**Humanoid robot for teaching and research**

**Who needs it and why**
- Public universities and technical colleges, buying by tender, need a full-size two-legged robot that students can program, play football with and show to visitors.
- Their own technicians must be able to service it for years.
- We plan 300 a year.

**What it does**
- 23 driven axes; walks, turns, kicks and gestures.
- Each arm carries 1 kg at its end, at least 400 mm from the shoulder. No grasping is needed; arm ends are soft.
- Knees bend at least 110°.
- Runs 2 hours at an average of 250 W.

**Size and mass**
- Standing height 1.0 to 1.3 m; at most 450 mm wide with arms hanging.
- Robot at most 35 kg, so that two people can lift it; at most 40 kg with its stand.

**Display stand**
- Holds the unpowered robot upright, feet at least 30 mm off the floor at any ankle angle.
- One person moves robot and stand through an 800 mm doorway.

**Safety and supply**
- 48 V battery supply, always below 60 V DC.
- A stop control within reach from behind removes drive power and leaves the computers running.
- One person changes the battery with one hand tool. A 10 g jolt must not shift it.

**Surroundings**
- Dry indoor halls and laboratories, 10 to 35 °C. Falls happen.

**Must accept**
- The depth camera that buyers' software uses: 124 × 29 × 26 mm, two M4 holes 95 mm apart in its back, USB-C.

**Maker**
- A robotics firm with its own machining, printing and assembly, and suppliers for castings, forgings, sheet metal, mouldings, extrusions, gears, electronics and coatings.

---

**What 30 kg on one leg asks**

I plan for a 30 kg robot, 5 kg under the limit. Standing on one leg sets the leg torques.

- **Knee:** thigh and shank are 236 and 280 mm. Bent 60°, the knee lies 128 mm off the line from hip to ankle: 30 × 9.81 × 0.128 = 38 N m.
- **Hip roll:** it holds up all but the standing leg, about 24 kg. With the hips 106 mm from the middle, that mass is centred 132 mm away: 31 N m.
- **Ankle:** weight 80 mm ahead of the axis needs 24 N m in pitch. At the sole's edge, 50 mm out, it needs 15 N m in roll.
- **Hip pitch:** an upper body of about 18 kg, centred some 0.2 m up and leaning 30°, needs 18 N m.
- **Shoulder:** 1 kg at 0.424 m takes 4.2 N m. The arm's own 1.65 kg at about 0.17 m adds 2.8, making 7.0 N m.

**Twenty-three joints, one construction**

The axes are one at the waist, two at the neck, four in each arm and six in each leg. A single motor size would simplify spares. But it would have to be the knee's, at about 1.6 kg, and 23 of those weigh 37 kg before there is any robot. Five sizes of one construction weigh about 17 kg.

| Size | Used at | Ratio | Rated / peak, N m |
|---|---|---|---|
| Neck, 55 mm | neck | 10 | 3 / 7 |
| Small, 55 mm | arms, ankles | 36 | 12 / 36 |
| Medium, 80 mm | waist, hip roll, hip yaw | 35 | 28 / 60 |
| Large, 90 mm | hip pitch | 18 | 30 / 90 |
| Knee, 90 mm | knee | 18 | 40 / 130 |

Each has a bought frameless motor, planetary gears and a crossed roller output bearing in a turned 6061 housing. The knee motor must give 40 / 18 / 0.92 = 2.4 N m. Over a stator of 74 × 21 mm that is 13 kPa of shear in the air gap, and 43 kPa at peak.

The driver board sits in the rear cap. One encoder reads the rotor and one reads the output. There are no brakes, because the stand holds the robot when it is off.

**Ankle motors in the calf**

A small motor directly on each ankle axis gives 12 N m, half of what pitch needs. It also puts two 0.47 kg motors 280 mm below the knee. I place them 101 and 162 mm from the knee instead, which cuts their inertia about it from 0.074 to 0.017 kg m².

Two 44 mm cranks pull the heel through rods. Together they pitch the foot with 24 N m; opposed, they roll it with about 15.

The rods bow round the calf. At 36 N m a crank pulls 36 / 0.044 = 820 N. The long rod's 24 mm bow turns that into 20 N m of bending, or about 110 MPa in its grooved 13 × 7.5 mm section. That suits 7075-T6, which yields near 500 MPa and bears about 160 MPa in fatigue.

Without stops, an unpowered foot could tip up 66°, until the shoe struck the shin guard. Two noses on the steel ankle cross therefore meet the shank with the toes 51° up or 21° down, 1° past the working range. At the ankle's peak of 72 N m a nose presses with 72 / 0.0085 = 8.5 kN, or about 100 MPa on its 7 × 12 mm face. Harder blows in a fall are to be tested.

**Links that hold motors from both sides**

A link on the output face alone would put every fall into one bearing. At shoulder roll, elbow, nodding neck, hip roll and knee, a second cheek therefore runs on a ball bearing on the motor's rear centre pin. The bearing's outer ring has 0.2 mm of float, so the cheek's screws put no thrust on the balls.

Most limb links are milled from 7075-T6. Casting fits 300 to 600 pieces a year, but the foot plate shows the difficulty. The ankle's peak of 72 N m puts 720 N on the sole 100 mm ahead, and about 220 MPa into the pocketed plate. Common aluminium castings yield near there.

**A trunk built round the battery**

The moulded shell could carry the load, but then every repair would open the structure. I use 8 mm aluminium side, floor and deck plates and a 7 mm bulkhead, joined by dowels and screws. The covers carry none of the robot's loads.

The pack holds 48 × 10.5 = 504 Wh and measures 96 × 77 × 187 mm. It slides in from behind, between rails that leave 0.3 mm each side, onto a floating plug. A bar with two rubber buffers presses it forward and carries the door. Two M4 screws release everything.

The computers flank the bay on the outer walls. Each blows through a duct and ten slots in the back.

**Covers by size and shape**

The large shells are PC-ABS with walls of 2 to 2.4 mm. They are moulded in front and back halves, so each draws straight off with 0.7° of draft. The shoulder and hip covers wrap about two thirds of the way round their motors and would need tools with slides. They are powder-printed in nylon, as are the collar, calf covers and ducts.

The camera bolts to a bent 5 mm sheet that also holds the face shell.

**One chain of leads for each limb**

Separate leads to a leg's six motors would take five power pairs over the hip. Instead each limb is a chain: two power and two CAN wires run from driver to driver, looped at the joint and tied on both sides of it. A leg runs on AWG16 behind 15 A as far as the knee and on AWG20 below it, an arm on AWG20 behind 10 A.

The stop button opens an electronic switch for the drives only. Thirteen cells reach 54.6 V when full, and from 56.5 V a chopper sends braking energy to a resistor.

**The stand**

A saddle takes the pelvis on its metal rings, through a window in the covers, with two M6 screws. The hip axis is 730 mm up and the sole 558 mm below it. Four legs carry castors on a 600 mm square. The stand tips at a sideways push of about 94 N one metre up (33.8 × 9.81 × 0.282 m). Three legs on a 248 mm radius would be lighter, but would tip at about 34 N (33 × 9.81 × 0.106 m).

An unpowered ankle can tip the toes up to its stop at 51°. With the hip axis at 690 mm, a heel could come down to 66 mm and meet a leg, whose top is at 96 mm. At 730 mm it stays 10 mm above the legs.

**Assembly and service**

Motors are built and calibrated first, then feet, shanks and thighs. The pelvis takes the legs, then the trunk, neck and arms. Leads are plugged in and tied before the last covers close, and the battery goes in just before these. Most cover screws are reached from outside; the face shell's lie behind the head's back shell.

**Check against the brief**

- **Axes:** 23, met; walking, turning and kicking are to be tested.
- **Arm load:** met on torque, 7.0 against 12 N m. The load's centre is 424 mm from the shoulder, met. The ends are soft, with 11 mm of rubber round the core, met. Long holds are to be tested, since the small motor can't keep up 12 N m at standstill.
- **Knee:** 123°, met.
- **Run time:** missed. A new pack gives 504 / 250 = 2.0 h, which leaves no reserve for losses or ageing, so a used pack falls short. A fourth string of cells must make it 48 × 14 = 672 Wh, in a larger bay with firmer buffers. Whether the bay grows backward or upward, and how frame and covers follow, has to be worked out.
- **Height and width:** 1,169 and about 394 mm, met.
- **Mass:** 30 kg, and 33.8 with an estimated 3.8 kg of stand; met, to be weighed. The fourth string adds a third of the pack's 2.7 kg, which makes 34.7 kg.
- **Feet off the floor:** about 106 mm at the worst ankle angle, met.
- **Doorway:** the castors sweep about 700 mm with the stand square to the door, met.
- **Voltage:** 54.6 V from the pack, met. For hard braking it isn't shown: at 60 V the resistor takes only 60² / 6.8 = 530 W. How much power comes back, and how much of it a full pack accepts, has to be worked out, then tested.
- **Stop control:** on the upper back, with the computers on their own supply; met in the circuit, to be tested.
- **Battery change:** two screws and one key, met.
- **10 g jolt:** the buffers press with an estimated 350 N, 13 times the pack's weight; to be tested. They are squeezed by only 0.7 mm, so the pack's tolerance and the rubber's set must be allowed for in their thickness.
- **Camera:** two M4 screws 95 mm apart hold it, and the visor leaves 0.8 mm round its 124 × 29 mm; met.
- **Temperature and falls:** to be tested.
- **Service for years:** motors unscrew whole, but their rotor bearings and gear rings are bonded in. The supply of spare motors has to be settled.

Weak spots, and what must change:

- Hip roll needs 31 N m on one leg against 28 rated. Walking, with each leg loaded half the time, averages 22 rms. Gears of 25:1 would give only 28 × 25 / 35 = 20 N m from the same motor, too little even for walking. The driver cuts current as the winding nears 120 °C, so long walks and long stands on one leg need testing. First the time that the windings bear on one leg must be calculated, also for knee and ankle pitch at 38 of 40 and 24 of 24 N m, and the control must keep within it. Against 25:1, the 35:1 gears take more than a quarter off the top speed of hip roll, hip yaw and waist, so quick side steps and turns need testing too.
- Without brakes, a stopped robot collapses unless it is held. On a stop, the drivers must short the leg motors' windings from a small reserve of energy, so that it sinks; speed and toppling are to be tested. The size of that reserve, and its place on the driver boards, have to be worked out.
- The heel anchor sees an estimated 240 MPa at peak rod pull, still to be tested. Like the foot plate's 220 MPa, that is over the fatigue strength of 7075. The number of such peaks in the robot's life has to be estimated, and both pieces made thicker if they can't bear it.

**A robot that can still drop**

The model that follows doesn't yet have these changes to pack and stop. Both hold up its release.

design.py (build123d, millimetres) builds the pieces and their assembly, and ends with product, the parts list, where each made piece names the folder of its shop programs. Its other words: bodies: what moves as one, the first standing still; joins: how the copies of a body hold; joints: a tree, each at 0 in the pose drawn; loops: pins that close a linkage; couples: gears, screws, belts and cables; order: each copy with the way it comes from, and how far; show: about six seconds of the product at work; yearly: how many are made in a year; spec: the ratings, loads, sizes and flows of such a product; drives: what moves each axis; tools: tool points with their payload; balances: it walks, flies, swims or balances; harnesses: wires and cables with their ends, holds and runs, cut to length. Part 1 of 5:

FILE: design.py
"""The robot faces -y and its left side is +x. Limb pieces are drawn for the left side, each about one of its joints."""
import functools
import math
from bisect import bisect
from collections import defaultdict
from dataclasses import dataclass, replace
from itertools import accumulate

from build123d import *


# ---------------------------------------------------------------- skeleton
HIP_HEIGHT = 730  # hip pitch axis above the floor, on the stand; trunk heights count from here
HIP_X, HIP_DROP, YAW_DROP = 106, 20, 82
THIGH, KNEE_BACK, SHANK, ANKLE_DROP, SOLE_DROP = 134, 14, 280, 12, 42
WAIST_Z, NECK_Z, NOD_Z = 60, 372, 421
SHOULDER_X, SHOULDER_Y, SHOULDER_Z = 153, 5, 335
TWIST_DROP, UPPER_ARM, FOREARM = 61, 147, 216
ARM_SPREAD, ELBOW_BEND, FOOT_DROOP = 1, 22, 8  # degrees, as the limbs hang

# ---------------------------------------------------------------- screws, bearings and fits
PITCH = {2: 0.4, 2.5: 0.45, 3: 0.5, 4: 0.7, 5: 0.8, 6: 1, 8: 1.25}  # ISO 261
CLEAR = {2: 2.4, 2.5: 2.9, 3: 3.4, 4: 4.5, 5: 5.5, 6: 6.6}  # ISO 273
HEAD = {2: (3.8, 1.5), 2.5: (4.5, 2), 3: (5.5, 2.5), 4: (7, 3), 5: (8.5, 4), 6: (10, 5)}  # ISO 4762: head, key
SINK = {2: 4.3, 2.5: 5.1, 3: 5.9, 4: 7.4, 5: 9.2, 6: 11}  # counterbores
BEARINGS = {"MR128": (8, 12, 3.5), "6700": (10, 15, 4), "6701": (12, 18, 4), "6702": (15, 21, 4), "688": (8, 16, 5), "6801": (12, 21, 5), "6901": (12, 24, 6)}
FORK_PINS = {(8, 14): "688", (8, 17): "688", (12, 15): "6801", (12, 17): "6901"}  # the centre pins that carry a bearing, by diameter and length
FLOAT = 0.2  # behind a fork bearing's outer ring, so that the cheek's screws put no thrust on the balls
SLIP, TIGHT, BOND, LEAD = 0.03, 0.008, 0.06, 0.4  # pilot play, bearing seat, glue gap, lead-in
PILOT_HOLE, POST_D, BOSS_D, WELL_D = 2.45, 5.4, 9.6, 6.6  # for screws in covers
MOUNT_H, TIE_M, TIE_DEEP, TIE_EAR = 3.6, 2.5, 5, 5.4  # cable tie saddles: height, screw, its depth and its distance from the tie
WALL, SEAM, DRAFT = 2.4, 0.2, 0.012  # covers; draft in mm a mm


# ---------------------------------------------------------------- actuators
SOCKETS = {"Nano-Fit": (11, 6.4), "XT30": (13.8, 5.2)}  # Molex Nano-Fit 1x4 and AMASS XT30(2+2), lying: width, height
SMALL_PLUG_X, PLUG_X, KNEE_PLUG_X = 5.75, 10.4, 15.8  # of a driver's sockets, to each side of the middle


def socket_pair(kind, mouth, y):
    return ("J1", kind, mouth, y), ("J2", kind, mouth, -y)


@dataclass(frozen=True)
class Drive:
    """One size of actuator. Its axis is z, its output face z = 0, its sockets face +x."""
    name: str
    d: float  # housing
    race: float  # bore of the crossed roller bearing
    ring_d: float  # bearing ring
    ring_pcd: float
    ring_m: float
    ring_screws: int
    out_pcd: float  # output: six screws, a pilot and a dowel
    out_m: float
    out_screw: float
    grip: float  # of a link under those screws
    pilot: float
    dowel: float
    back_pcd: float  # rear face: four mounting screws, two cap screws and a centre pin
    back_m: float
    pin: float
    gears: float  # length of the gear train
    gear_d: float  # over the gear ring
    teeth_d: float  # its pitch circle
    stages: tuple  # from the output back: ratio, planets, their width and their pins
    bore: float  # of the motor case
    stator_d: float  # the rotor runs round it
    hub_d: float  # of the end shield, inside the stator
    stack: float  # of the stator's iron
    front_bearing: str
    rear_bearing: str
    shank: float  # of the sun gear
    stem: float  # of the output's encoder
    board_d: float
    phase_step: float  # between the stator's pins
    bay: float  # width of the notch for the sockets
    sockets: tuple  # reference, kind, and the place of the mouth on the board
    rated: float
    peak: float
    ears: bool = False  # held by a flange round its waist
    boss: float = 0  # on the cap, round the centre pin

    ratio = property(lambda a: round(math.prod(stage[0] for stage in a.stages)))
    mouth = property(lambda a: min(x for _, _, x, _ in a.sockets))
    floor = property(lambda a: GEAR_TOP - a.gears)  # of the gear case
    motor_top = property(lambda a: a.floor - GEAR_WALL)
    web_top = property(lambda a: a.motor_top - SPIN_GAP)  # of the rotor shaft
    hub_top = property(lambda a: a.web_top - WEB_T - 0.6)
    iron_top = property(lambda a: a.web_top - WEB_T - SPIN_GAP - END_TURN)
    shield_top = property(lambda a: a.iron_top - a.stack - END_TURN - 0.2)
    shield_back = property(lambda a: a.shield_top - SHIELD_T)
    shaft_end = property(lambda a: a.shield_back - SPIN_GAP - CODE_T)
    board_z = property(lambda a: a.shaft_end - SENSOR_H - SENSOR_GAP)
    rim = property(lambda a: round(a.board_z + CAP_PILOT, 1))  # where end shield and cap meet
    tail = property(lambda a: a.rim + SHIELD_T)  # where housing and end shield meet
    length = property(lambda a: CAP_DEPTH - a.rim)
    plate_d = property(lambda a: a.d + 0.8)  # of a link's round plate behind it
    output_bearing = property(lambda a: (a.race, a.race + RACE_SECTION, RACE_W))


RING_TOP, RACE_TOP, RACE_W, RACE_SECTION, GEAR_TOP = -1, -4.5, 8, 16, -14
NIP = 0.25  # by which each race of an output bearing is wider than its seat; 0.08 is left with the narrowest race (-0.12) in the deepest seat (+0.05)
CARRIER_TOP, DOWEL_END, CAP_DEPTH, CAP_FLOOR, CAP_PILOT, RING_SINK, CAP_SINK = -7.2, -10.5, 9.5, 4, 1.2, 1.9, 3.3
EAR_D, EAR_PCD, EAR_TOP, EAR_BACK, EAR_SCREWS = 106, 98, -12, -17, 8
GEAR_WALL, SPIN_GAP, WEB_T, END_TURN, AIR_GAP, SHIELD_T, SHIELD_PLAY, HUB_FLAT, RACE_ROOM = 2, 0.4, 1.4, 1.5, 0.3, 2, 0.07, 1, 0.3
CODE_D, CODE_T, SENSOR_H, SENSOR_GAP, MAGNET_CUP = 30, 1.5, 0.9, 0.5, (5, 5, 2.3)  # the output magnet's holder: across, long, floor
BOARD_T, LEDGE, PEG_D, PEG_L, PIN_SLEEVE, BRIDGE_H = 1, 5.5, 2.2, 1.8, 2.1, 1
DOG_W, DOG_DEEP, PIN_DEEP, PIN_COLLAR, PIN_STEP = 3, 1.5, 3, 1, 2  # a centre pin grows by a step from journal to shoulder, and again to its collar
SOCKET_ROOF, SEAL_W, SEAL_GRIP, SEAL_APRON, SEAL_SQUEEZE, BLANK_T = 0.8, 2, 4.5, 1, 0.5, 2  # the cap's floor over the sockets, and the rubber round them
BOARD_TAB, THUMB_R, THUMB_W = 38.6, 17, 25  # width of the hip pitch driver's tab; start and width of the notch in a link over the plugs' latches
TAB_RELIEF = (21, 36.4, 4.5, (25, 0))  # in the end shield, 2 under the pins of the sockets on that tab
GEAR_EFFICIENCY = 0.92  # with it, the motors' air gaps bear 13 to 18 kPa at rated torque and 29 to 53 at peak
SMALL = Drive("Small", d=55, race=30, ring_d=55, ring_pcd=50.6, ring_m=2, ring_screws=12, out_pcd=22, out_m=3, out_screw=14, grip=2, pilot=10, dowel=2,
              back_pcd=49, back_m=3, pin=8, gears=11, gear_d=42, teeth_d=38.4, stages=((4, 4, 5.5, 5), (9, 3, 3.9, 3)),  # module 0.4: 96 teeth, suns of 32 and 12
              bore=43, stator_d=37, hub_d=20, stack=10, front_bearing="6700", rear_bearing="MR128", shank=6, stem=1.5,
              board_d=42, phase_step=8, bay=25, sockets=socket_pair("Nano-Fit", 19.5, SMALL_PLUG_X), rated=12, peak=36)
NECK = replace(SMALL, name="Neck", gears=5, teeth_d=37.8, stages=((10, 3, 4.5, 4),), rated=3, peak=7)  # module 0.35: 108 teeth, a sun of 12
MEDIUM = Drive("Medium", d=80, race=50, ring_d=78, ring_pcd=72, ring_m=2.5, ring_screws=6, out_pcd=26, out_m=4, out_screw=16, grip=4, pilot=12, dowel=3,
               back_pcd=72.5, back_m=4, pin=12, gears=11, gear_d=58, teeth_d=53, stages=((5, 3, 5.5, 5), (7, 3, 3.9, 5)),
               bore=65, stator_d=58, hub_d=34, stack=12, front_bearing="6702", rear_bearing="6701", shank=8, stem=2,
               board_d=63, phase_step=12, bay=43, sockets=socket_pair("XT30", 24.5, PLUG_X), rated=28, peak=60)
LARGE = replace(MEDIUM, name="Large", d=90, race=60, ring_d=87, ring_pcd=82, out_pcd=32, out_m=5, grip=3.5, pilot=16, dowel=4, back_pcd=85.5,
                gears=10, gear_d=68, teeth_d=63, stages=((4, 3, 5, 5), (4.5, 3, 3.4, 5)),
                bore=81, stator_d=74, hub_d=48, sockets=socket_pair("XT30", 39.5, PLUG_X), rated=30, peak=90, ears=True)
KNEE = replace(LARGE, name="Knee", gears=13, stages=((4, 3, 6.5, 5), (4.5, 3, 4.9, 5)), stack=21, bay=46,
               sockets=(*socket_pair("Nano-Fit", 24.9, KNEE_PLUG_X), ("J4", "XT30", 26, 0)), rated=40, peak=130, boss=6.5)
DRIVES = (NECK, SMALL, MEDIUM, LARGE, KNEE)

# ---------------------------------------------------------------- trunk
SIDE_X, SIDE_T = 52, 8
FRAME_FRONT, FRAME_BACK, PANEL_Y, PANEL_T = -24, 72, 60, 2
FLOOR_Z, DECK_Z, PLATE_T, FLOOR_GRIP = WAIST_Z + MEDIUM.length, NECK_Z - NECK.length - 8, 8, 3
BULKHEAD_Y, BULKHEAD_T, BOARD_Y = -13, 7, -18
FRAME_SCREWS = [(y, z + PLATE_T / 2) for z, ys in ((FLOOR_Z, (-14, 12, 56)), (DECK_Z, (38, 54))) for y in ys]
BULKHEAD_SCREWS = [(BULKHEAD_Y + BULKHEAD_T / 2, z) for z in (160, 192, 302)]
FRAME_DOWEL, DOWEL_DEEP = 5, 5.5
FRAME_DOWELS = {"floor": [(y, FLOOR_Z + PLATE_T / 2) for y in (-1, 34)], "deck": [(y, DECK_Z + PLATE_T / 2) for y in (8, 46)],
                "bulkhead": [(BULKHEAD_Y + BULKHEAD_T / 2, z) for z in (172, 270)]}
BRAKE, BRAKE_AT = (49, 15, 15), (0, -40)  # the brake resistor, in a 50 W aluminium case with two ears, hangs under the deck in front of the bulkhead
BRAKE_SCREWS = [(BRAKE_AT[0] + s * 19.85, BRAKE_AT[1] - s * 10.7) for s in (1, -1)]
LEAD_POST_R, LEAD_POST_ANGLE, LEAD_POST_D, LEAD_POST_L = 39, 30, 7.4, 20  # beside each shoulder motor
SHOULDER_BAY = 135  # the way of a shoulder motor's sockets, forward and up, which leaves its four screws clear of the deck
BATTERY = (96, 77, 187)  # it fills the bay from floor to deck, and lies against the bulkhead
BATTERY_Y, GLIDE, GLIDE_X = BULKHEAD_Y + BULKHEAD_T + BATTERY[1] / 2, (6, 70, 0.8), 44.5
BAR_W, BAR_T, BAR_GRIP, BUFFER, BUFFER_SINK, BUFFER_Z = 24, 8, 4, (16, 4), 2.3, (142, 302)  # the bar behind the pack, and its two rubber buffers
BAR_SCREWS = [(0, FLOOR_Z + PLATE_T / 2), (0, DECK_Z + PLATE_T / 2)]
GROMMET, GROMMET_HOLE, GROMMET_LIP = (4, 9.5, 6), 6.4, 2  # bore, outside and height on its shoulder screw; it holds a sheet between two lips
RAIL_Z, RAIL_SCREWS, RAIL_T = (150, 250), (8, 58), 3.7
COMPUTER, COMPUTER_AT = (34, 88, 102), (14, 246)  # a carrier with cooler for a Jetson Orin NX module of 45 x 70
COMPUTER_TRAY, COMPUTER_X, FAN_D, FIN_HALF = 18, SIDE_X + SIDE_T + 1, 50, 41  # on washers, which keep its heat out of the battery's bay
DUCT_WALL, DUCT_INNER, DUCT_SCREWS = 1.4, 65, [(65, COMPUTER_AT[1] + z) for z in (-50, 50)]  # from its cooler to the vents
VENTS = [(26, 4.6, 2.2, (s * 80, COMPUTER_AT[1] + z)) for s in (1, -1) for z in range(-36, 37, 8)]
COMPUTER_FEET = [(COMPUTER_AT[0] + y, COMPUTER_AT[1] + z) for y in (-30, 30) for z in (-38, 38)]
POWER_BOARD, POWER_Z, POWER_HOLES = (96, 100), 180, [(x, z) for x in (-43, 43) for z in (-45, 0, 45)]
BUS_BOARD, BUS_Z, BUS_HOLES = (80, 46), 274, [(x, z) for x in (-35, 35) for z in (-18, 18)]
IMU_AT, SENSOR_SPAN, SENSOR_DEEP = (-16, -42), 22, 22
MICROPHONE, MICROPHONE_Y, MICROPHONE_Z, GASKET_T = (68, 8, 7), -38, 368, 1  # a row of six under the collar
MICROPHONE_PORTS, MICROPHONE_PEGS, MICROPHONE_SOCKET = [(x, MICROPHONE_Y) for x in range(-30, 31, 12)], [(x, MICROPHONE_Y) for x in (-24, 24)], (16, MICROPHONE_Y)
SPEAKER, SPEAKER_AT, SPEAKER_SPAN, SPEAKER_FOAM = (18, 30, 42), (48, 158), 54, 2  # low on the left wall, facing the back; its foam is squeezed from 3
SPEAKER_X, SPEAKER_FACE = SIDE_X + SIDE_T + GROMMET_LIP + SPEAKER[0] / 2, SPEAKER_AT[0] + SPEAKER[1] / 2
SPEAKER_SCREWS = [(SPEAKER_AT[0], SPEAKER_AT[1] + s * SPEAKER_SPAN / 2) for s in (1, -1)]
PORTS = {"XT30": (10.4, 5.4, 6), "JST GH 4": (6.4, 4.4, 3), "JST PH 2": (6, 4.7, 4.5), "USB-C": (8.4, 2.6, 6.5), "RJ45": (11.9, 6.9, 13)}  # mouth, depth
PERCEPTION_PORTS = {"supply": ("XT30", 210), "microphones": ("JST GH 4", 266), "camera": ("USB-C", 282)}  # in front, by height
MOTION_PORTS = {"supply": ("XT30", 210), "bus": ("JST GH 4", 255), "network": ("JST GH 4", 282)}
LOWER_PORTS = {"link": ("RJ45", 8), "speaker": ("JST PH 2", 23)}  # underneath, by depth
PORT_X, BATTERY_PLUG_AT, PLUG_SPAN = 9, (-10, 241), 25
CARRIER, CARRIER_T, CARRIER_SPAN, CARRIER_WINDOW = (58, 14, 3), 2, 46, (15.9, 8.6, 3)  # the battery's plug floats on it
HANDLE_Z, HANDLE_LEAN, HANDLE_ARCH, HANDLE_BAR, PANEL = 346, 20, (152, 77, 74), (16, 14), (126, 34, 4)
PANEL_PARTS = {"Stop button": (0, 16, 12), "Power button": (30, 12, 12), "Network socket": (-34, 14, 10)}  # x, thread, depth
BACK_SCREWS = [(s * (SIDE_X + SIDE_T / 2), z) for s in (1, -1) for z in (140, 288)]
DOOR_SCREWS = [(0, 165), (0, 275)]
CHEST_SCREWS = [(s * x, z) for s in (1, -1) for x, z in ((78, 112), (88, 180), (68, 376))]
CHEST_HOLES, CHEST_HOLE_D = [(s * 92, SHOULDER_Z - 2) for s in (1, -1)], 4.5  # in front of the armholes
CHEST_SPLIT, COLLAR_D, ARMHOLE_D = SHOULDER_Y, 112, 70
# z, half width, front, back, fullness in front and behind, tilt
BELLY = [(84, 76, -56, 70, 3.4, 4, 0), (88, 84, -64, 78, 3.4, 4, 0), (100, 90, -70, 83, 3.4, 4, 0), (160, 98, -77, 87, 3.3, 4, 0.04),
         (232, 108, -83, 89, 3, 4, 0.16), (283, 113, -86, 89, 2.8, 4, 0.26), (300, 115, -94, 89, 2.6, 4, 0.28)]
BREAST = [BELLY[-1], (324, 116, -87, 87, 2.8, 4, 0.18), (347, 116, -72, 83, 2.9, 4, 0.08), (364, 113, -56, 76, 2.9, 3.8, 0),
          (375, 105, -39, 64, 2.8, 3.4, 0), (384, 84, -21, 48, 2.6, 3, 0), (390, 48, -4, 22, 2.4, 2.4, 0)]

# ---------------------------------------------------------------- neck and head, about the nodding axis
NECK_BACK, HEAD_SPLIT = -22, 0
NECK_BRIDGE = (0, 0)  # for the tie behind the nodding motor's plug
HELMET = [(30, 30, -52, 30, 2.9, 2.1, 0), (39, 44, -63, 42, 3, 2.1, 0), (50, 55, -70, 52, 3.2, 2.1, 0), (62, 63, -75, 60, 3.4, 2.2, 0),
          (82, 69, -78, 70, 3.6, 2.3, 0), (118, 71.5, -80, 77, 3.7, 2.3, 0), (143, 69.5, -79, 73, 3.4, 2.2, 0), (160, 62, -69, 61, 2.9, 2.1, 0),
          (174, 48, -54, 45, 2.5, 2, 0), (184, 30, -34, 27, 2.2, 2, 0), (190, 7, -8, 6, 2, 2, 0)]
HELMET_RIM = [(-60, 20), (-60, 33), (-44, 34, 20), (-20, 44, 30), (30, 50, 60), (90, 74), (90, 20)]
FACE = [(-63, 142, 3), (-63, 76, 14), (-30, 57, 70), (30, 57, 70), (63, 76, 14), (63, 142, 3)]
CAMERA, CAMERA_Y, CAMERA_Z, CAMERA_HOLES = (124, 26, 29), -48, 118, 95  # Intel RealSense D455: two M4, 95 apart
LENS_D, LENS_X, PROJECTOR, CAMERA_GAP = 10, (-47.5, -11, 47.5), (17, 9, 2, (11, 0)), 0.8
EAR_AT, EAR_X, EAR_RING = (HEAD_SPLIT, 100), 72, (58, 53, 3)
HELMET_WALL, HELMET_JOINT = 2.2, -22
EAR_SPIGOT, EAR_HOLE, EAR_LIP, EAR_BARB = 51, 47, 4, 0.6
BROW_SCREWS, CHIN_SCREWS, RIB_T = [(x, 152) for x in (-30, -12, 12, 30)], [(x, 47) for x in (-31.5, 31.5)], 1.2
FACE_SCREWS = BROW_SCREWS + CHIN_SCREWS
BROW, LIP_PROUD = [(-61, 140), (61, 140), (61, 144), (0, 150, 300), (-61, 144)], 1.2  # the raised lips over and under the visor
CHIN_RIM = [(-56, 76), (-56, 69.5), (-30, 53.5, 70), (30, 53.5, 70), (56, 69.5), (56, 76)]
HELMET_SCREWS = [(x, 168) for x in (-30, 30)]
HEAD_SHEET, HEAD_BEND, CLINCH_HOLE = 5, 6, 4.2
CHIN_SEAM = (44, 53, 46, 0.8, 0.6)  # half width, height at its ends and in the middle, width and depth of the groove

# ---------------------------------------------------------------- arm
SHOULDER_FACE, SHOULDER_TOP = SIDE_X + SIDE_T + SMALL.length, 24
BACK_T, CHEEK_T, RUN = 5, 6, 1  # plate behind a small motor, cheeks, gap between links
SHOULDER_SLIT = (3, 14, 1.4, (21, 6))  # in the side of the cover
PEAR = [(0, 0, 21), (-21, -43, 11), (21, -43, 11)]
YOKE_BASE, CAP_SCREWS, CHEEK_SPAN = 7, [(x, -27) for x in (-11, 11)], 18
ELBOW_BACK, ELBOW_HALF, FORK_DROP, FORK_T, FORK_HALF = -22, 30, 33, 7, 18
FORK_SCREWS = [(x, y) for x in (-15, 15) for y in (-9, 9)]
ARM_TOP = UPPER_ARM - SMALL.length
ARM_D, ARM_STEP, ARM_NOTCH, BARREL_R, ARM_SCREWS = 60, 76, 18, 30.5, [(0, 40)]
ARM_ROWS = [(8, 29.5, -16, 24, 5), (30, 29.5, -17.5, 26, 5), (50, 29.5, -26, 27, 14), (80, 29.5, -27, 28, 18)]  # z, half width, front, back, corner radius
ARM_CHANNEL, ARM_RIB, ARM_FOOT = (-1.25, 11.6), 14.4, SMALL.d / 2 + 0.5  # the sides of the channel for the elbow's plug; the stem's half width and lower end
ARM_BUTTRESS = (-10.5, 22, 5.5)  # from the stem into the empty half of the elbow motor's socket bay: outer side, lower end, height
FINGER_ROOM = 17  # the channel's width above the buttress
ELBOW_WINDOW = (12, 17, 4.5, (SMALL_PLUG_X - 1, 29))  # through the frame, over the latch of the elbow's plug
ARM_WALL, ARM_FRONT_SCREW = 2, [(0, ARM_TOP - BACK_T / 2)]
ARM_BRIDGE = (0, 113)  # for the tie behind the twist motor's plug
ARM_GROOVES = [(1, 52, 0.4, (s * 14, 111)) for s in (1, -1)]  # beside the window in the sleeve
ARM_SLITS = [(3, 10, 1.4, (s * x, z)) for s in (1, -1) for x, z in ((20, ARM_TOP + 6), (16, 18))]  # behind the lamps of the twist and elbow drivers
FOREARM_R, CUFF_Z, WRIST, WRIST_BEAD, BALL_D, CORE_D, CORE_END = 27, -62, 168, 3.6, 56, 34, 232

# ---------------------------------------------------------------- leg
HIP_FACE = LARGE.length + 0.5
PELVIS_HALF, PELVIS_ROOF, PELVIS_SCREWS = HIP_FACE + EAR_BACK, 52, [(x, 48.5) for x in (-33, 33)]
PELVIS_R, PELVIS_LEAN, PELVIS_WALL = 56, 16, 2.2
PELVIS_TIE_Z, PELVIS_TIES = 44, ((8, 0), (43, 45))  # x, and the lead's lean from upright
HIP_BACK_T, HIP_R, HIP_BASE = 7, 42, 10
TONGUE_SCREWS, HIP_CHEEK_SCREWS, TONGUE_HOLE = (-19, 0, 19), (-11, 11), (0, -36)
HIP_HORN = 45  # where leads are tied behind the hip's plugs
YAW_TIE_Z, YAW_TIE_TURN, KNEE_TIE = -21, 35, (38.7, 150)  # and on the yaw motor and the knee's cap
THIGH_TOP, THIGH_T, KNEE_HALF, KNEE_CHEEK_T, KNEE_R = THIGH - MEDIUM.length, 7, 38, 9, 56.5
THIGH_NECK, THIGH_SCREWS = (-34, 12), [(x, 60) for x in (-9, 9)]
# z, half width, front, back, corner radius, seam
THIGH_ROWS = [(0, 37.5, -KNEE_R, KNEE_R, 5, 0), (12, 37.5, -KNEE_R, 55.5, 7, 0), (26, 37.5, -56.5, 51, 11, 0), (40, 38, -56.5, 43, 16, 0),
              (54, 40.5, -57, 35, 27, -7), (68, 43, -57.5, 30, 40, -KNEE_BACK), (96, 43, -57.5, 29.5, 42, -KNEE_BACK)]
KNEE_WINDOW = KNEE.ring_d + 1.6
THIGH_SEAM = [(0, -200), (0, 40), (-KNEE_BACK, 68), (-KNEE_BACK, 200)]
SHANK_CORE, SHANK_HALF, PLATE_X, CALF_HALF, CRANK_X, ROD_X = 17, 27, 25.5, 33, 36, 30
UPPER_MOTOR, LOWER_MOTOR, COLLAR_R = (26, -98), (32, -159), 32
STAND_OFF = {UPPER_MOTOR: 5, LOWER_MOTOR: 0}  # the upper crank swings past the lower motor's back plate
KNEE_SCREWS = [(-39, -54), (-39, -68), (-24, -63)]
SLEEVE_D, SLEEVE_L, KNEE_RECESS = 8, 8, 46
SHIN_SCREWS, CALF_SCREW, CALF_BLEND = [(-31, -128), (-14, -218)], 20, 12
CALF_SEAM, CALF_SLIT = 27, (3, 10, 1.4, (15, LOWER_MOTOR[1] - 14))  # round the calf's side plates, and behind the lower driver's lamp
SHIN_ROWS = [(-254, 19, -25, 4), (-215, 22, -37, 5), (-165, 28, -49, 7), (-105, 31, -55, 7), (-36, 31, -56.5, 7)]  # z, half width, front, sag
CRANK, CRANK_DIP, CRANK_SWING, HEEL = 44, 2, [-35, 82], (45, 5)
ROD_T, ROD_W, ROD_EYE, BALL_JOINT = 7.5, 13, 21, (5, 16, 5, 12)  # spherical bearing: bore, outside, ring width, width over the necks
JOINT_BALL, JOINT_NECK, EYE_BORE = 13.5, 8.2, BALL_JOINT[1] - 0.02  # its ball, its necks, and its P7 seat in the rod
LONG_BOW, SHORT_BOW = 24, 12
ANKLE_PIN, BUSH_D, BUSH_L, CROSS_HALF = 8, 10, 8, 10
ANKLE_SPAN, ANKLE_SLOT, STOP_FACE = (-50, 20), 23, (5, 12)  # toes up and down; top of the shank's slot over the pitch axis; where the stops meet it, before and behind
FOOT_W, TOE_Y, HEEL_Y, SOLE_T, SOLE_RIM, FOOT_T = 100, -122, 101, 5, 15, 6
SEAT_Z, SEAT_T = SOLE_T + FOOT_T - SOLE_DROP, 7  # the ankle seat's base, inside the shoe
SEAT_SCREWS = [(x, y) for x in (-19, 19) for y in (-18, 28)]
SHOE_SCREWS = [(x, y) for x in (-26, 26) for y in (-80, 76)]

# ---------------------------------------------------------------- stand
CASTOR_H, WHEEL_D, CASTOR_TRAIL, CASTOR_TURNS = 68, 50, 18, (150, 20, 175, 60)
LEG_R, LEG_W, LEG_H, LEG_SCREWS, STAND_TURN = 424, 24, 28, (26, 38), 45
HUB_D, HUB_T, POST, POST_SCREWS = 90, 8, (42, 28), [(x, 0) for x in (-11, 11)]
SADDLE_Z, SADDLE_PAD, SADDLE_KEY, SADDLE_SCREWS = -66, (80, 59.4), 37, [(x, 0) for x in (-34, 34)]
POST_Z = CASTOR_H + LEG_H + HUB_T
POST_L = HIP_HEIGHT + SADDLE_Z - POST_Z

# ================================================================ sketches and features
X, Y, Z = Vector(1, 0, 0), Vector(0, 1, 0), Vector(0, 0, 1)
ACROSS = {"x": (Plane.YZ, X), "y": (Plane.XZ, Y), "z": (Plane.XY, Z)}
CUT, KEEP, FAR = Mode.SUBTRACT, Mode.INTERSECT, 500


def polar(r, angle, centre=(0, 0)):
    return centre[0] + r * math.cos(math.radians(angle)), centre[1] + r * math.sin(math.radians(angle))


def bolt_circle(pcd, count, start=0, centre=(0, 0)):
    return [polar(pcd / 2, start + 360 * k / count, centre) for k in range(count)]


def disc(d, at=(0, 0)):
    return Pos(*at) * Face(Wire.make_circle(d / 2))


def closed(arcs):
    """A face from arcs (start, middle, end) and corners (one point), joined by lines."""
    edges = []
    for this, following in zip(arcs, arcs[1:] + arcs[:1]):
        if len(this) == 3:
            edges.append(Edge.make_three_point_arc(*this))
        if (this[-1] - following[0]).length > 1e-6:
            edges.append(Edge.make_line(this[-1], following[0]))
    return Face(Wire(edges))


def outline(corners):
    """A polygon of (u, v) or (u, v, corner radius)."""
    points, arcs = [Vector(*c[:2]) for c in corners], []
    for k, corner in enumerate(corners):
        p, r = points[k], corner[2] if len(corner) > 2 else 0
        a, b = (points[k - 1] - p).normalized(), (points[(k + 1) % len(points)] - p).normalized()
        half = math.acos(max(-1, min(1, a.dot(b)))) / 2
        arcs.append([p + a * (r / math.tan(half)), p + (a + b).normalized() * (r / math.sin(half) - r), p + b * (r / math.tan(half))] if r else [p])
    return closed(arcs)


def belt(circles):
    """The outline that runs anticlockwise round circles (u, v, r); it passes a negative radius on the inside."""
    normals, arcs = [], []
    for a, b in zip(circles, circles[1:] + circles[:1]):
        normals.append(math.atan2(b[1] - a[1], b[0] - a[0]) - math.acos((a[2] - b[2]) / math.dist(a[:2], b[:2])))
    for k, (u, v, r) in enumerate(circles):
        sweep = (normals[k] - normals[k - 1]) % math.tau - (math.tau if r < 0 else 0)
        arcs.append([Vector(*polar(r, math.degrees(normals[k - 1] + sweep * t), (u, v))) for t in ((0, 0.5, 1) if r else (0,))])
    return closed(arcs)


def slab(u0, u1, v0, v1, r=0):
    return outline([(u0, v0, r), (u1, v0, r), (u1, v1, r), (u0, v1, r)])


def pad(w, h, r=0, at=(0, 0)):
    return slab(at[0] - w / 2, at[0] + w / 2, at[1] - h / 2, at[1] + h / 2, r)


def prism(sketch, axis, a, b, mode=Mode.ADD):
    """Extrudes faces along an axis from a to b; they are drawn on the two other axes, in their order."""
    plane, way = ACROSS[axis]
    faces = sketch if isinstance(sketch, list) else [sketch]
    return extrude([Pos(way * min(a, b)) * (plane * f) for f in faces], amount=abs(b - a), dir=way, mode=mode)


def turned(profile, axis="z", places=((0, 0),), mode=Mode.ADD):
    """Revolves (radius, height[, corner radius]) about an axis through each of the places."""
    plane, way = ACROSS[axis]
    section = Plane((0, 0, 0), x_dir=plane.x_dir, z_dir=plane.x_dir.cross(way)) * (profile if isinstance(profile, Face) else outline(profile))
    solid = revolve(section, Axis((0, 0, 0), way), mode=Mode.PRIVATE).solid()
    solids = [Pos(plane.from_local_coords(p)) * solid for p in places]
    add(solids, mode=mode)
    return solids


def holes(axis, places, d, a, b):
    prism([disc(d, p) for p in places], axis, a, b, CUT)


def bosses(axis, places, d, a, b, mode=Mode.ADD):
    return prism([disc(d, p) for p in places], axis, a, b, mode)


def seat(axis, at, d, mouth, end):
    """A bore with a lead-in at its mouth."""
    s = math.copysign(1, end - mouth)
    turned([(0, mouth), (d / 2 + LEAD, mouth), (d / 2, mouth + s * LEAD), (d / 2, end), (0, end)], axis, [at], CUT)


def tapped(axis, places, m, mouth, depth):
    """Blind threads; the core hole goes three pitches deeper. The sign of depth is the way in."""
    core, end = (m - PITCH[m]) / 2, mouth + depth + math.copysign(3 * PITCH[m], depth)
    turned([(0, mouth), (m / 2, mouth), (m / 2, mouth + depth), (core, mouth + depth), (core, end), (0, end)], axis, places, CUT)


def sunk(axis, places, m, under, head, top):
    """Clearance holes from the face that is clamped to the screw's head, and counterbores on to the top."""
    turned([(0, under), (CLEAR[m] / 2, under), (CLEAR[m] / 2, head), (SINK[m] / 2, head), (SINK[m] / 2, top), (0, top)], axis, places, CUT)


def output_seat(a, axis, at, face, top, dowel):
    """Where a link sits on an actuator's output: pilot bore, six sunk screws, and a dowel hole at that angle."""
    seat(axis, at, a.pilot, face, top)
    sunk(axis, bolt_circle(a.out_pcd, 6, dowel + 30, at), a.out_m, face, face + math.copysign(a.grip, top - face), top)
    holes(axis, [polar(a.out_pcd / 2, dowel, at)], a.dowel, face, top)


def back_seat(a, axis, at, face, top, grip=None, forked=False, turn=45):
    """Where a link holds an actuator by its rear face: four screws, and a bore for the centre pin, which is a step thicker if it carries a fork."""
    seat(axis, at, a.pin + PIN_STEP * forked, face, top)
    places = bolt_circle(a.back_pcd, 4, turn, at)
    if grip:
        sunk(axis, places, a.back_m, face, face + math.copysign(grip, top - face), top)
    else:
        holes(axis, places, CLEAR[a.back_m], face, top)


def thumb_notch(axis, at, angle, face, top, end=FAR):
    """Opens a link over a small actuator's plugs, so that their latches can be pressed."""
    prism(Pos(*at) * Rot(0, 0, angle) * slab(THUMB_R, end, -THUMB_W / 2, THUMB_W / 2, 4.5), axis, face, top, CUT)


def dowel_holes(plate):
    """Reamed, in both edges of a plate that lies between the side plates."""
    r = FRAME_DOWEL / 2
    for s in (1, -1):
        steps = [(0, 0), (r + LEAD, 0), (r, LEAD), (r, DOWEL_DEEP), (r - 0.1, DOWEL_DEEP), (r - 0.1, DOWEL_DEEP + 1), (0, DOWEL_DEEP + 1)]
        turned([(u, s * (SIDE_X - deep)) for u, deep in steps], "x", FRAME_DOWELS[plate], CUT)


def spot(axis, place, height):
    """A point from its place across an axis and its height along it."""
    plane, way = ACROSS[axis]
    return plane.from_local_coords(place) + way * height


def tie_screw(name):
    at, _, along = TIES[name]
    return Vector(at) + along * TIE_EAR


def tie_threads(*names, through=False, side=1):
    """For the screws of the tie saddles of these names."""
    for name in names:
        up = TIES[name][1]
        axis, (plane, way) = next(item for item in ACROSS.items() if abs(item[1][1].dot(up)) > 0.5)
        x, y, z = tie_screw(name)
        screw = Vector(side * x, y, z)
        place, mouth, inward = tuple(plane.to_local_coords(screw))[:2], screw.dot(way), -up.dot(way)
        if through:
            holes(axis, [place], TIE_M, mouth, mouth + inward * PLATE_T)
        else:
            tapped(axis, [place], TIE_M, mouth, inward * TIE_DEEP)


def horn(x, root, tie_at):
    """A waisted finger that a lead is tied to just behind its plug."""
    return belt([(x - 7.5, root, 0), (x + 7.5, root, 0), (x + 6.3, tie_at - 1, -4.2), (x, tie_at + 2.2, 2.8), (x - 6.3, tie_at - 1, -4.2)])


def tie_bridge(at, face, turn):
    """A loop for a cable tie on the back of a cover, over the window that its core comes through. The lead lies along x, turned by an angle."""
    prism(Pos(*at) * Rot(0, 0, turn) * pad(6.4, 4, 0.6), "y", face - 1, face + MOUNT_H)
    bridge_core(at, face, turn, CUT)


def bridge_core(at, face, turn, mode):
    return prism(Pos(*at) * Rot(0, 0, turn) * pad(3.2, 5), "y", face - 4, face + MOUNT_H - 1.6, mode)


def other_hand(piece):
    with BuildPart() as part:
        add(mirror(piece, Plane.YZ, mode=Mode.PRIVATE))
    return part.part


# ================================================================ sculpted bodies
def eased(rows, count):
    """Rows at even steps, on curves that pass through the given ones and never overshoot them."""
    steps = [math.hypot(b[0] - a[0], max(abs(v - u) for u, v in zip(a[1:4], b[1:4]))) for a, b in zip(rows, rows[1:])]
    rates = [[(v - u) / h for u, v in zip(a, b)] for a, b, h in zip(rows, rows[1:], steps)]
    slopes = [rates[0], *([2 * p * q / (p + q) if p * q > 0 else 0 for p, q in zip(a, b)] for a, b in zip(rates, rates[1:])), rates[-1]]
    run, out = [0, *accumulate(steps)], []
    for s in (i * run[-1] / count for i in range(count)):
        k = bisect(run, s) - 1
        t, h = (s - run[k]) / steps[k], steps[k]
        out.append([(1 + 2 * t) * (1 - t) ** 2 * a + t * (1 - t) ** 2 * h * p + t * t * (3 - 2 * t) * b + t * t * (t - 1) * h * q
                    for a, b, p, q in zip(rows[k], rows[k + 1], slopes[k], slopes[k + 1])])
    return [*out, rows[-1]]


def section(mid, z, half, front, back, full_front, full_back, tilt):
    """Two half superellipses that meet at y = mid, on a plane that rises toward the back by tilt."""
    edges, count = [], 14
    for deep, power in ((front - mid, full_front), (back - mid, full_back)):
        fine = []
        for k in range(401):
            c, rise = math.cos(k * math.pi / 400), math.sin(k * math.pi / 400) ** (2 / power) if 0 < k < 400 else 0
            fine.append(Vector((half - 2 * DRAFT * abs(deep) * rise) * math.copysign(abs(c) ** (2 / power), c), mid + deep * rise, z + tilt * deep * rise))
        run = [0, *accumulate((b - a).length for a, b in zip(fine, fine[1:]))]
        spots = [(bisect(run, run[-1] * k / count) - 1, run[-1] * k / count) for k in range(1, count)]
        points = [fine[0], *(fine[i] + (fine[i + 1] - fine[i]) * ((s - run[i]) / (run[i + 1] - run[i])) for i, s in spots), fine[-1]]
        ways = [Vector(-2 * DRAFT * abs(deep), way * deep, way * deep * tilt).normalized() * (run[-1] / count) for way in (1, -1)]
        edges.append(Edge.make_spline(points, ways, parameters=list(range(count + 1)), scale=False))
    return Wire(edges)


def skin(bands, mid, inset, count):
    """A solid lofted through bands of rows, with a crease where two bands meet; inset gives the room inside it."""
    low, high = bands[0][0][0], bands[-1][-1][0]
    solids = []
    for rows in bands:
        rows = [(z + inset * (low + high - 2 * z) / (high - low), w - inset, f + inset, b - inset, *rest) for z, w, f, b, *rest in rows]
        solids.append(Solid.make_loft([section(mid, *row) for row in eased(rows, count)]))
    return solids[0].fuse(*solids[1:]).solid() if solids[1:] else solids[0]


@functools.cache
def chest_body(inset=0):
    low = BELLY[0][0] + inset + 0.1
    with BuildPart() as part:
        add(skin([BELLY, BREAST], CHEST_SPLIT, inset, 20))
        prism(outline([(CHEST_SPLIT, low), (FAR, low + DRAFT * FAR), (0, 0), (-FAR, low + DRAFT * FAR)]), "x", -FAR, FAR, CUT)
    return part.part


@functools.cache
def head_body(inset=0):
    return skin([HELMET], HEAD_SPLIT, inset, 22)


@functools.cache
def thigh_body(inset=0):
    with BuildPart() as part:
        loft([Pos(0, 0, z) * waisted(w - inset, f + inset, b - inset, r - inset, seam) for z, w, f, b, r, seam in eased(THIGH_ROWS, 14)])
        _, w, _, rim, r, _ = (v - inset for v in THIGH_ROWS[0])
        revolve(outline([(-w, 0), (DRAFT * rim - w, -rim, r), (w - DRAFT * rim, -rim, r), (w, 0)]), Axis.X, 180)
    return part.part


def cone(d, a, b):
    """The profile of a boss or core pin that grows with the draft from a to b."""
    return [(0, a), (d / 2, a), (d / 2 + DRAFT * abs(b - a), b), (0, b)]


def posts(body, places, d, a, b, axis="y"):
    """Bosses that end in the wall of a cover."""
    add([boss & body for boss in turned(cone(d, a, b), axis, places, Mode.PRIVATE)])


def pilots(axis, places, mouth, depth):
    """For thread-forming screws."""
    turned(cone(PILOT_HOLE - 2 * DRAFT * abs(depth), mouth + depth, mouth), axis, places, CUT)


def wells(places, m, under, head, d=WELL_D):
    """For screws along y whose heads sit deep in a boss."""
    turned([(0, under), (CLEAR[m] / 2, under), (CLEAR[m] / 2 + 0.1, head), *cone(d, head, math.copysign(FAR, head - under))[1:]], "y", places, CUT)


def waisted(half, front, back, r, seam):
    """A rounded rectangle that is widest at the seam of its two moulded halves."""
    right = [(half - DRAFT * (seam - front), front, r), (half, seam), (half - DRAFT * (back - seam), back, r)]
    return outline(right + [(-x, *rest) for x, *rest in right[::-1]])


def between(low, high):
    """All that lies between two heights at the seam y = 0, less the draft in front and behind."""
    return prism(Pos(0, (low + high) / 2) * Rot(0, 0, 90) * waisted((high - low) / 2, -80, 80, 0, 0), "x", -80, 80, Mode.PRIVATE)


def half_shell(at, side, gap=SEAM):
    """Keeps the front (-1) or back (1) half of a cover."""
    prism(pad(2 * FAR, 2 * FAR), "y", at + side * gap / 2, -side * FAR, CUT)


def shell_screws(body, places, at, side, pilot=9):
    """Bosses that meet at a cover's seam: wells in the back half, pilot holes in the front half."""
    posts(body, places, BOSS_D if side > 0 else POST_D, at, side * FAR)
    if side > 0:
        wells(places, 3, at, at + 3)
    else:
        pilots("y", places, at, -pilot)


# ================================================================ actuator pieces
def cap_screws(a):
    return bolt_circle(a.back_pcd, 4, 45) if a.ears else bolt_circle(a.back_pcd, 2, 90)


def board_screws(a):
    return bolt_circle(a.board_d - 6, 2, 90)


def phase_pins(a):
    r = a.board_d / 2 - 4
    return [(-math.sqrt(r * r - y * y), y) for y in (a.phase_step, 0, -a.phase_step)]


def thermistor_pins(a):
    return [polar(a.board_d / 2 - 4, angle) for angle in (125, -125)]


def bridge_field(a):
    """Middle, width and length of the driver's row of six transistors."""
    return phase_pins(a)[0][0] + a.phase_step / 2 - 0.3, a.phase_step / 2, 3 * a.phase_step


def gear_pegs(a):
    return bolt_circle(a.gear_d - 2.5, 6, 30)


def housing_profile(a):
    r, race, gear, motor = a.d / 2, (a.race + RACE_SECTION - TIGHT) / 2, a.gear_d / 2, a.bore / 2
    face, shoulder, neck = RACE_TOP - NIP, RACE_TOP - RACE_W, BEARINGS[a.front_bearing][0] / 2 + 0.25
    ears = [(r, EAR_TOP), (EAR_D / 2, EAR_TOP), (EAR_D / 2, EAR_BACK), (r - SLIP, EAR_BACK)] if a.ears else []
    tail = r - SLIP if a.ears else r
    return [(race + LEAD, face), (r - LEAD, face), (r, face - LEAD), *ears, (tail, a.tail + LEAD), (tail - LEAD, a.tail),
            (motor + 0.3, a.tail), (motor, a.tail + 0.3), (motor, a.motor_top), (neck, a.motor_top), (neck, a.floor),
            (gear, a.floor), (gear, shoulder - LEAD), (gear + LEAD, shoulder), (race, shoulder), (race, face - LEAD)]


def make_housing(a):
    """Gear case in front, motor case behind, and between them a wall that keeps the grease in."""
    with BuildPart() as part:
        turned(housing_profile(a))
        tapped("z", bolt_circle(a.ring_pcd, a.ring_screws), a.ring_m, RACE_TOP - NIP, -6)
        tapped("z", cap_screws(a), 2, a.tail, 5)
        holes("z", gear_pegs(a), PEG_D, a.floor, a.motor_top)
        if a.ears:
            holes("z", bolt_circle(EAR_PCD, EAR_SCREWS, 22.5), CLEAR[4], EAR_TOP, EAR_BACK)
        else:
            tapped("z", bolt_circle(a.back_pcd, 4, 45), a.back_m, a.tail, 2.5 * a.back_m)
        if a is MEDIUM:
            with Locations(Rot(0, 0, YAW_TIE_TURN), Rot(0, 0, -YAW_TIE_TURN)):
                tapped("x", [(0, YAW_TIE_Z)], TIE_M, a.d / 2, -TIE_DEEP)
    return part.part


def open_counterbores(places, m, a, b):
    """Seats for screw heads that run out through a round piece's rim."""
    r = SINK[m] / 2 + 0.1
    prism([belt([(*p, r), (1.2 * p[0], 1.2 * p[1], r)]) for p in places], "z", a, b, CUT)


def ring_profile(a):
    inner, r = a.race / 2 + 4.5, a.ring_d / 2
    return [(inner, RING_TOP), (r - 0.6, RING_TOP), (r, RING_TOP - 0.6), (r, RACE_TOP), (inner, RACE_TOP)]


def make_bearing_ring(a):
    """Clamps the outer race of the output bearing, which stands proud of the housing."""
    screws = bolt_circle(a.ring_pcd, a.ring_screws)
    with BuildPart() as part:
        turned(ring_profile(a))
        holes("z", screws, CLEAR[a.ring_m], RACE_TOP, RING_TOP)
        open_counterbores(screws, a.ring_m, RING_TOP - RING_SINK, RING_TOP)
    return part.part


def flange_profile(a):
    pilot, spigot, end = (a.pilot - SLIP) / 2, (a.race + TIGHT) / 2, CARRIER_TOP + NIP
    return [(0, 2), (pilot - LEAD, 2), (pilot, 2 - LEAD), (pilot, 0), (a.race / 2 + 2.5, 0), (a.race / 2 + 2.5, RACE_TOP),
            (spigot, RACE_TOP), (spigot, end + LEAD), (spigot - LEAD, end), (0, end)]


def make_output_flange(a):
    """The link's screws pass through it into the planet carrier, and clamp the inner race between the two; one dowel keys link, flange and carrier."""
    with BuildPart() as part:
        turned(flange_profile(a))
        holes("z", bolt_circle(a.out_pcd, 6, 30), CLEAR[a.out_m], 0, CARRIER_TOP)
        holes("z", [(a.out_pcd / 2, 0)], a.dowel, 0, CARRIER_TOP)
    return part.part


def shaft_profile(a):
    front, rear = ((BEARINGS[kind][0] + TIGHT) / 2 for kind in (a.front_bearing, a.rear_bearing))
    rim, top, web = (rotor_seat(a) - BOND) / 2, a.floor - 0.5, a.web_top - WEB_T
    return [(a.shank / 2, top), (front - LEAD, top), (front, top - LEAD), (front, a.web_top), (rim, a.web_top), (rim, web + 0.3), (rim - 0.3, web),
            (front + 0.7, web), (front + 0.7, a.hub_top), (front, a.hub_top), (front, a.hub_top - 4.4), (rear + 0.6, a.hub_top - 5.4),
            (rear + 0.6, a.shield_back + BEARINGS[a.rear_bearing][2]), (rear, a.shield_back + BEARINGS[a.rear_bearing][2]),
            (rear, a.shaft_end + LEAD), (rear - LEAD, a.shaft_end), (a.shank / 2, a.shaft_end)]


def make_rotor_shaft(a):
    """Its web carries the magnets. The sun gear slides into its front, bonded, and is driven by a cross slot; the output encoder's stem passes through."""
    with BuildPart() as part:
        turned(shaft_profile(a))
        prism(pad(a.d, DOG_W), "z", a.floor, a.floor - 0.5 - DOG_DEEP, CUT)
    return part.part

def shield_profile(a):
    (_, front, front_w), (_, rear, rear_w) = BEARINGS[a.front_bearing], BEARINGS[a.rear_bearing]
    r, spigot, hub, recess = a.d / 2 - 0.1, (a.bore - SHIELD_PLAY) / 2, (a.hub_d - BOND) / 2, a.board_d / 2 - LEDGE
    front, rear, floor, stop, iron = (front + SLIP) / 2, (rear + SLIP) / 2, a.hub_top - front_w - RACE_ROOM, a.shield_back + rear_w, a.iron_top - a.stack
    return [(front + LEAD, a.hub_top), (hub - LEAD, a.hub_top), (hub, a.hub_top - LEAD), (hub, iron), (hub + 1, iron), (hub + 1, a.shield_top),
            (spigot - LEAD, a.shield_top), (spigot, a.shield_top - LEAD), (spigot, a.tail), (r, a.tail), (r, a.rim), (spigot, a.rim),
            (spigot, a.board_z + 0.3), (spigot - 0.3, a.board_z), (recess, a.board_z), (recess, a.shield_back), (rear + LEAD, a.shield_back),
            (rear, a.shield_back + LEAD), (rear, stop), (rear - 0.7, stop), (rear - 0.7, floor), (front, floor), (front, a.hub_top - LEAD)]


def make_end_shield(a):
    """Carries the whole motor: the stator on a hub with a flat, both rotor bearings and the driver board.
    The outer races slide in and are bonded, so that they keep their play; only the rear one lies on a shoulder."""
    with BuildPart() as part:
        turned(shield_profile(a))
        prism(slab((a.hub_d - BOND) / 2 - HUB_FLAT, a.d, -a.d, a.d), "z", a.hub_top, a.iron_top - a.stack, CUT)
        holes("z", board_screws(a), 2, a.shield_top, a.board_z)
        holes("z", phase_pins(a) + thermistor_pins(a), PIN_SLEEVE + 0.2, a.shield_top, a.board_z)
        holes("z", cap_screws(a), CLEAR[2], a.tail, a.rim)
        if not a.ears:
            holes("z", bolt_circle(a.back_pcd, 4, 45), CLEAR[a.back_m], a.tail, a.rim)
        prism(pad(2 * a.d, a.board_d - 2 * LEDGE + 0.4), "z", a.rim, a.board_z, CUT)  # the board lies only on the two ledges under its screws
        if a is LARGE:
            prism(pad(*TAB_RELIEF), "z", a.shield_back, a.board_z, CUT)
    return part.part


def cap_profile(a):
    """About the cap's own rim."""
    r, room, pin = a.d / 2 - 0.1, a.bore / 2, a.pin / 2
    end, recess = -CAP_DEPTH - a.boss, pin + PIN_STEP + 0.1
    boss = [(14, -CAP_DEPTH), (10, end)] if a.boss else []
    return [(room, 0), (r, 0), (r, 0.6 - CAP_DEPTH), (r - 0.6, -CAP_DEPTH), *boss, (recess, end), (recess, end + PIN_COLLAR),
            (pin, end + PIN_COLLAR), (pin, CAP_FLOOR - CAP_DEPTH), (room, CAP_FLOOR - CAP_DEPTH)]


def make_rear_cap(a):
    """Its floor roofs the driver and its sockets, and is open only over the plugs."""
    half, (start, corner) = a.bay / 2, (7.2, 1.6) if a is SMALL else (7, 3.5) if a is KNEE else (a.mouth - 11.5, 3.5)
    with BuildPart() as part:
        turned(cap_profile(a))
        prism(slab(start, a.d, -half, half, corner), "z", 0, SOCKET_ROOF - CAP_DEPTH, CUT)
        prism(slab(a.mouth, a.d, -half, half, 3.5), "z", 0, -FAR, CUT)
        sunk("z", cap_screws(a), 2, 0, CAP_SINK - CAP_DEPTH, -CAP_DEPTH)
        if a.ears:
            open_counterbores(cap_screws(a), 2, CAP_SINK - CAP_DEPTH, -CAP_DEPTH)
        else:
            holes("z", bolt_circle(a.back_pcd, 4, 45), CLEAR[a.back_m], 0, -CAP_DEPTH)
        if a is KNEE:
            holes("z", [polar(KNEE_TIE[0], s * (KNEE_TIE[1] - 90)) for s in (1, -1)], TIE_M, CAP_FLOOR - CAP_DEPTH, -CAP_DEPTH)
    return part.part


def seal_core(a):
    """The room in a seal for the board and its sockets."""
    board = -CAP_PILOT - BOARD_T
    with BuildPart() as part:
        prism(board_outline(a), "z", 0, board)
        for _, kind, x, y in a.sockets:
            wide, high = SOCKETS[kind]
            prism(slab(0, x, y - wide / 2, y + wide / 2), "z", board, board - high if kind == "XT30" else -CAP_DEPTH)
    return part.part


def make_socket_seal(a):
    """About the cap's rim: a sill that laps over the board's edge and a comb round the sockets, squeezed between cap and end shield.
    Its cheeks hook behind the cap's wall. It is smoky silicone, through which the driver's lamp shows."""
    half, start, board, floor, core = a.bay / 2, a.mouth - SEAL_GRIP, -CAP_PILOT - BOARD_T, CAP_FLOOR - CAP_DEPTH, seal_core(a)
    with BuildPart() as part:
        prism(slab(start, a.d, -half - SEAL_W, half + SEAL_W), "z", 0, floor - SEAL_SQUEEZE)
        bosses("z", [(0, 0)], a.bore, 0, -FAR, KEEP)
        prism(slab(start, a.d, -half, half), "z", 0, SOCKET_ROOF - CAP_DEPTH - SEAL_SQUEEZE)
        bosses("z", [(0, 0)], a.d - 0.4, 0, -FAR, KEEP)
        prism(slab(a.mouth, a.d, -half, half), "z", board - SEAL_APRON, -FAR, CUT)
        add(core, mode=CUT)
        for _, kind, x, y in a.sockets:
            if kind == "XT30":  # its plug lies flat on the board
                prism(slab(x, a.d, y - half + PLUG_X, y + half - PLUG_X), "z", board, -FAR, CUT)
    return part.part


def make_socket_blank(kind):
    """Stuck over the mouth of a socket that takes no plug; the mouth is x = 0."""
    wide, high = SOCKETS[kind]
    with BuildPart() as part:
        prism(pad(BLANK_T, wide + 0.5, at=(BLANK_T / 2, 0)), "z", SEAL_APRON * (kind != "XT30"), high)
    return part.part


def make_cap_plug():
    """Shuts the bore of a cap that has no centre pin."""
    r = LARGE.pin / 2
    with BuildPart() as part:
        turned([(0, 0), (r + PIN_STEP, 0), (r + PIN_STEP, -PIN_COLLAR), (r + 0.04, -PIN_COLLAR), (r + 0.04, LEAD - CAP_FLOOR), (r - LEAD, -CAP_FLOOR), (0, -CAP_FLOOR)])
    return part.part


def centre_pin_profile(a, length):
    """About the cap's outer face."""
    tight, journal, collar = a.pin / 2 + TIGHT, (a.pin + TIGHT) / 2, a.pin / 2 + PIN_STEP
    start = -PIN_DEEP - a.boss
    end, pilot = start + length, (a.pin - SLIP) / 2
    nose = [(pilot - LEAD, end), (pilot, end - LEAD), (pilot, 0)]
    if (a.pin, length) in FORK_PINS:
        shoulder, stop = pilot + PIN_STEP / 2, end - BEARINGS[FORK_PINS[a.pin, length]][2]
        nose = [(journal - LEAD, end), (journal, end - LEAD), (journal, stop), (shoulder - 0.2, stop), (shoulder, stop - 0.2), (shoulder, 0)]
    return [(0, end), *nose, (collar, 0), (collar, -PIN_COLLAR), (tight, -PIN_COLLAR), (tight, start + LEAD), (tight - LEAD, start), (0, start)]


def make_centre_pin(a, length):
    """Slides into its link and centres the actuator. The long ones carry a fork's second bearing on a k5 journal, with a shoulder for its inner ring."""
    with BuildPart() as part:
        turned(centre_pin_profile(a, length))
    return part.part


def board_outline(a):
    """Round; at the hip pitch a tab carries the sockets out to the rim, where fingers reach them."""
    if a.mouth < a.board_d / 2:
        return disc(a.board_d)
    return (disc(a.board_d) + slab(0, a.mouth, -BOARD_TAB / 2, BOARD_TAB / 2, 2.5)).face()


def make_driver_board(a):
    with BuildPart() as part:
        prism(board_outline(a), "z", 0, BOARD_T)
        holes("z", board_screws(a), 2.2, 0, BOARD_T)
        holes("z", phase_pins(a), 1.5, 0, BOARD_T)
        holes("z", thermistor_pins(a), 0.8, 0, BOARD_T)
    return part.part


def make_gap_pad(a):
    """About the cap's rim: it leads the heat of the driver's transistors into the cap's floor."""
    x, wide, long = bridge_field(a)
    with BuildPart() as part:
        prism(pad(wide, long, at=(x, 0)), "z", CAP_FLOOR - CAP_DEPTH, 0.2 - CAP_PILOT - BOARD_T - BRIDGE_H)
    return part.part


def make_tube(bore, outside, a, b, edge=0.3):
    """A plain ring, such as a bearing race."""
    r, R, (low, high) = bore / 2, outside / 2, sorted((a, b))
    with BuildPart() as part:
        turned([(r, low), (R - edge, low), (R, low + edge), (R, high - edge), (R - edge, high), (r, high)])
    return part.part


def make_race(sizes, outer):
    bore, outside, width = sizes
    wall, r = (outside - bore) / 3, bore / 2
    if outer:
        return make_tube(bore + wall + 0.1, outside, 0, width)
    with BuildPart() as part:
        turned([(r + 0.25, 0), (r + wall / 2, 0), (r + wall / 2, width), (r + 0.25, width), (r, width - 0.25), (r, 0.25)])
    return part.part
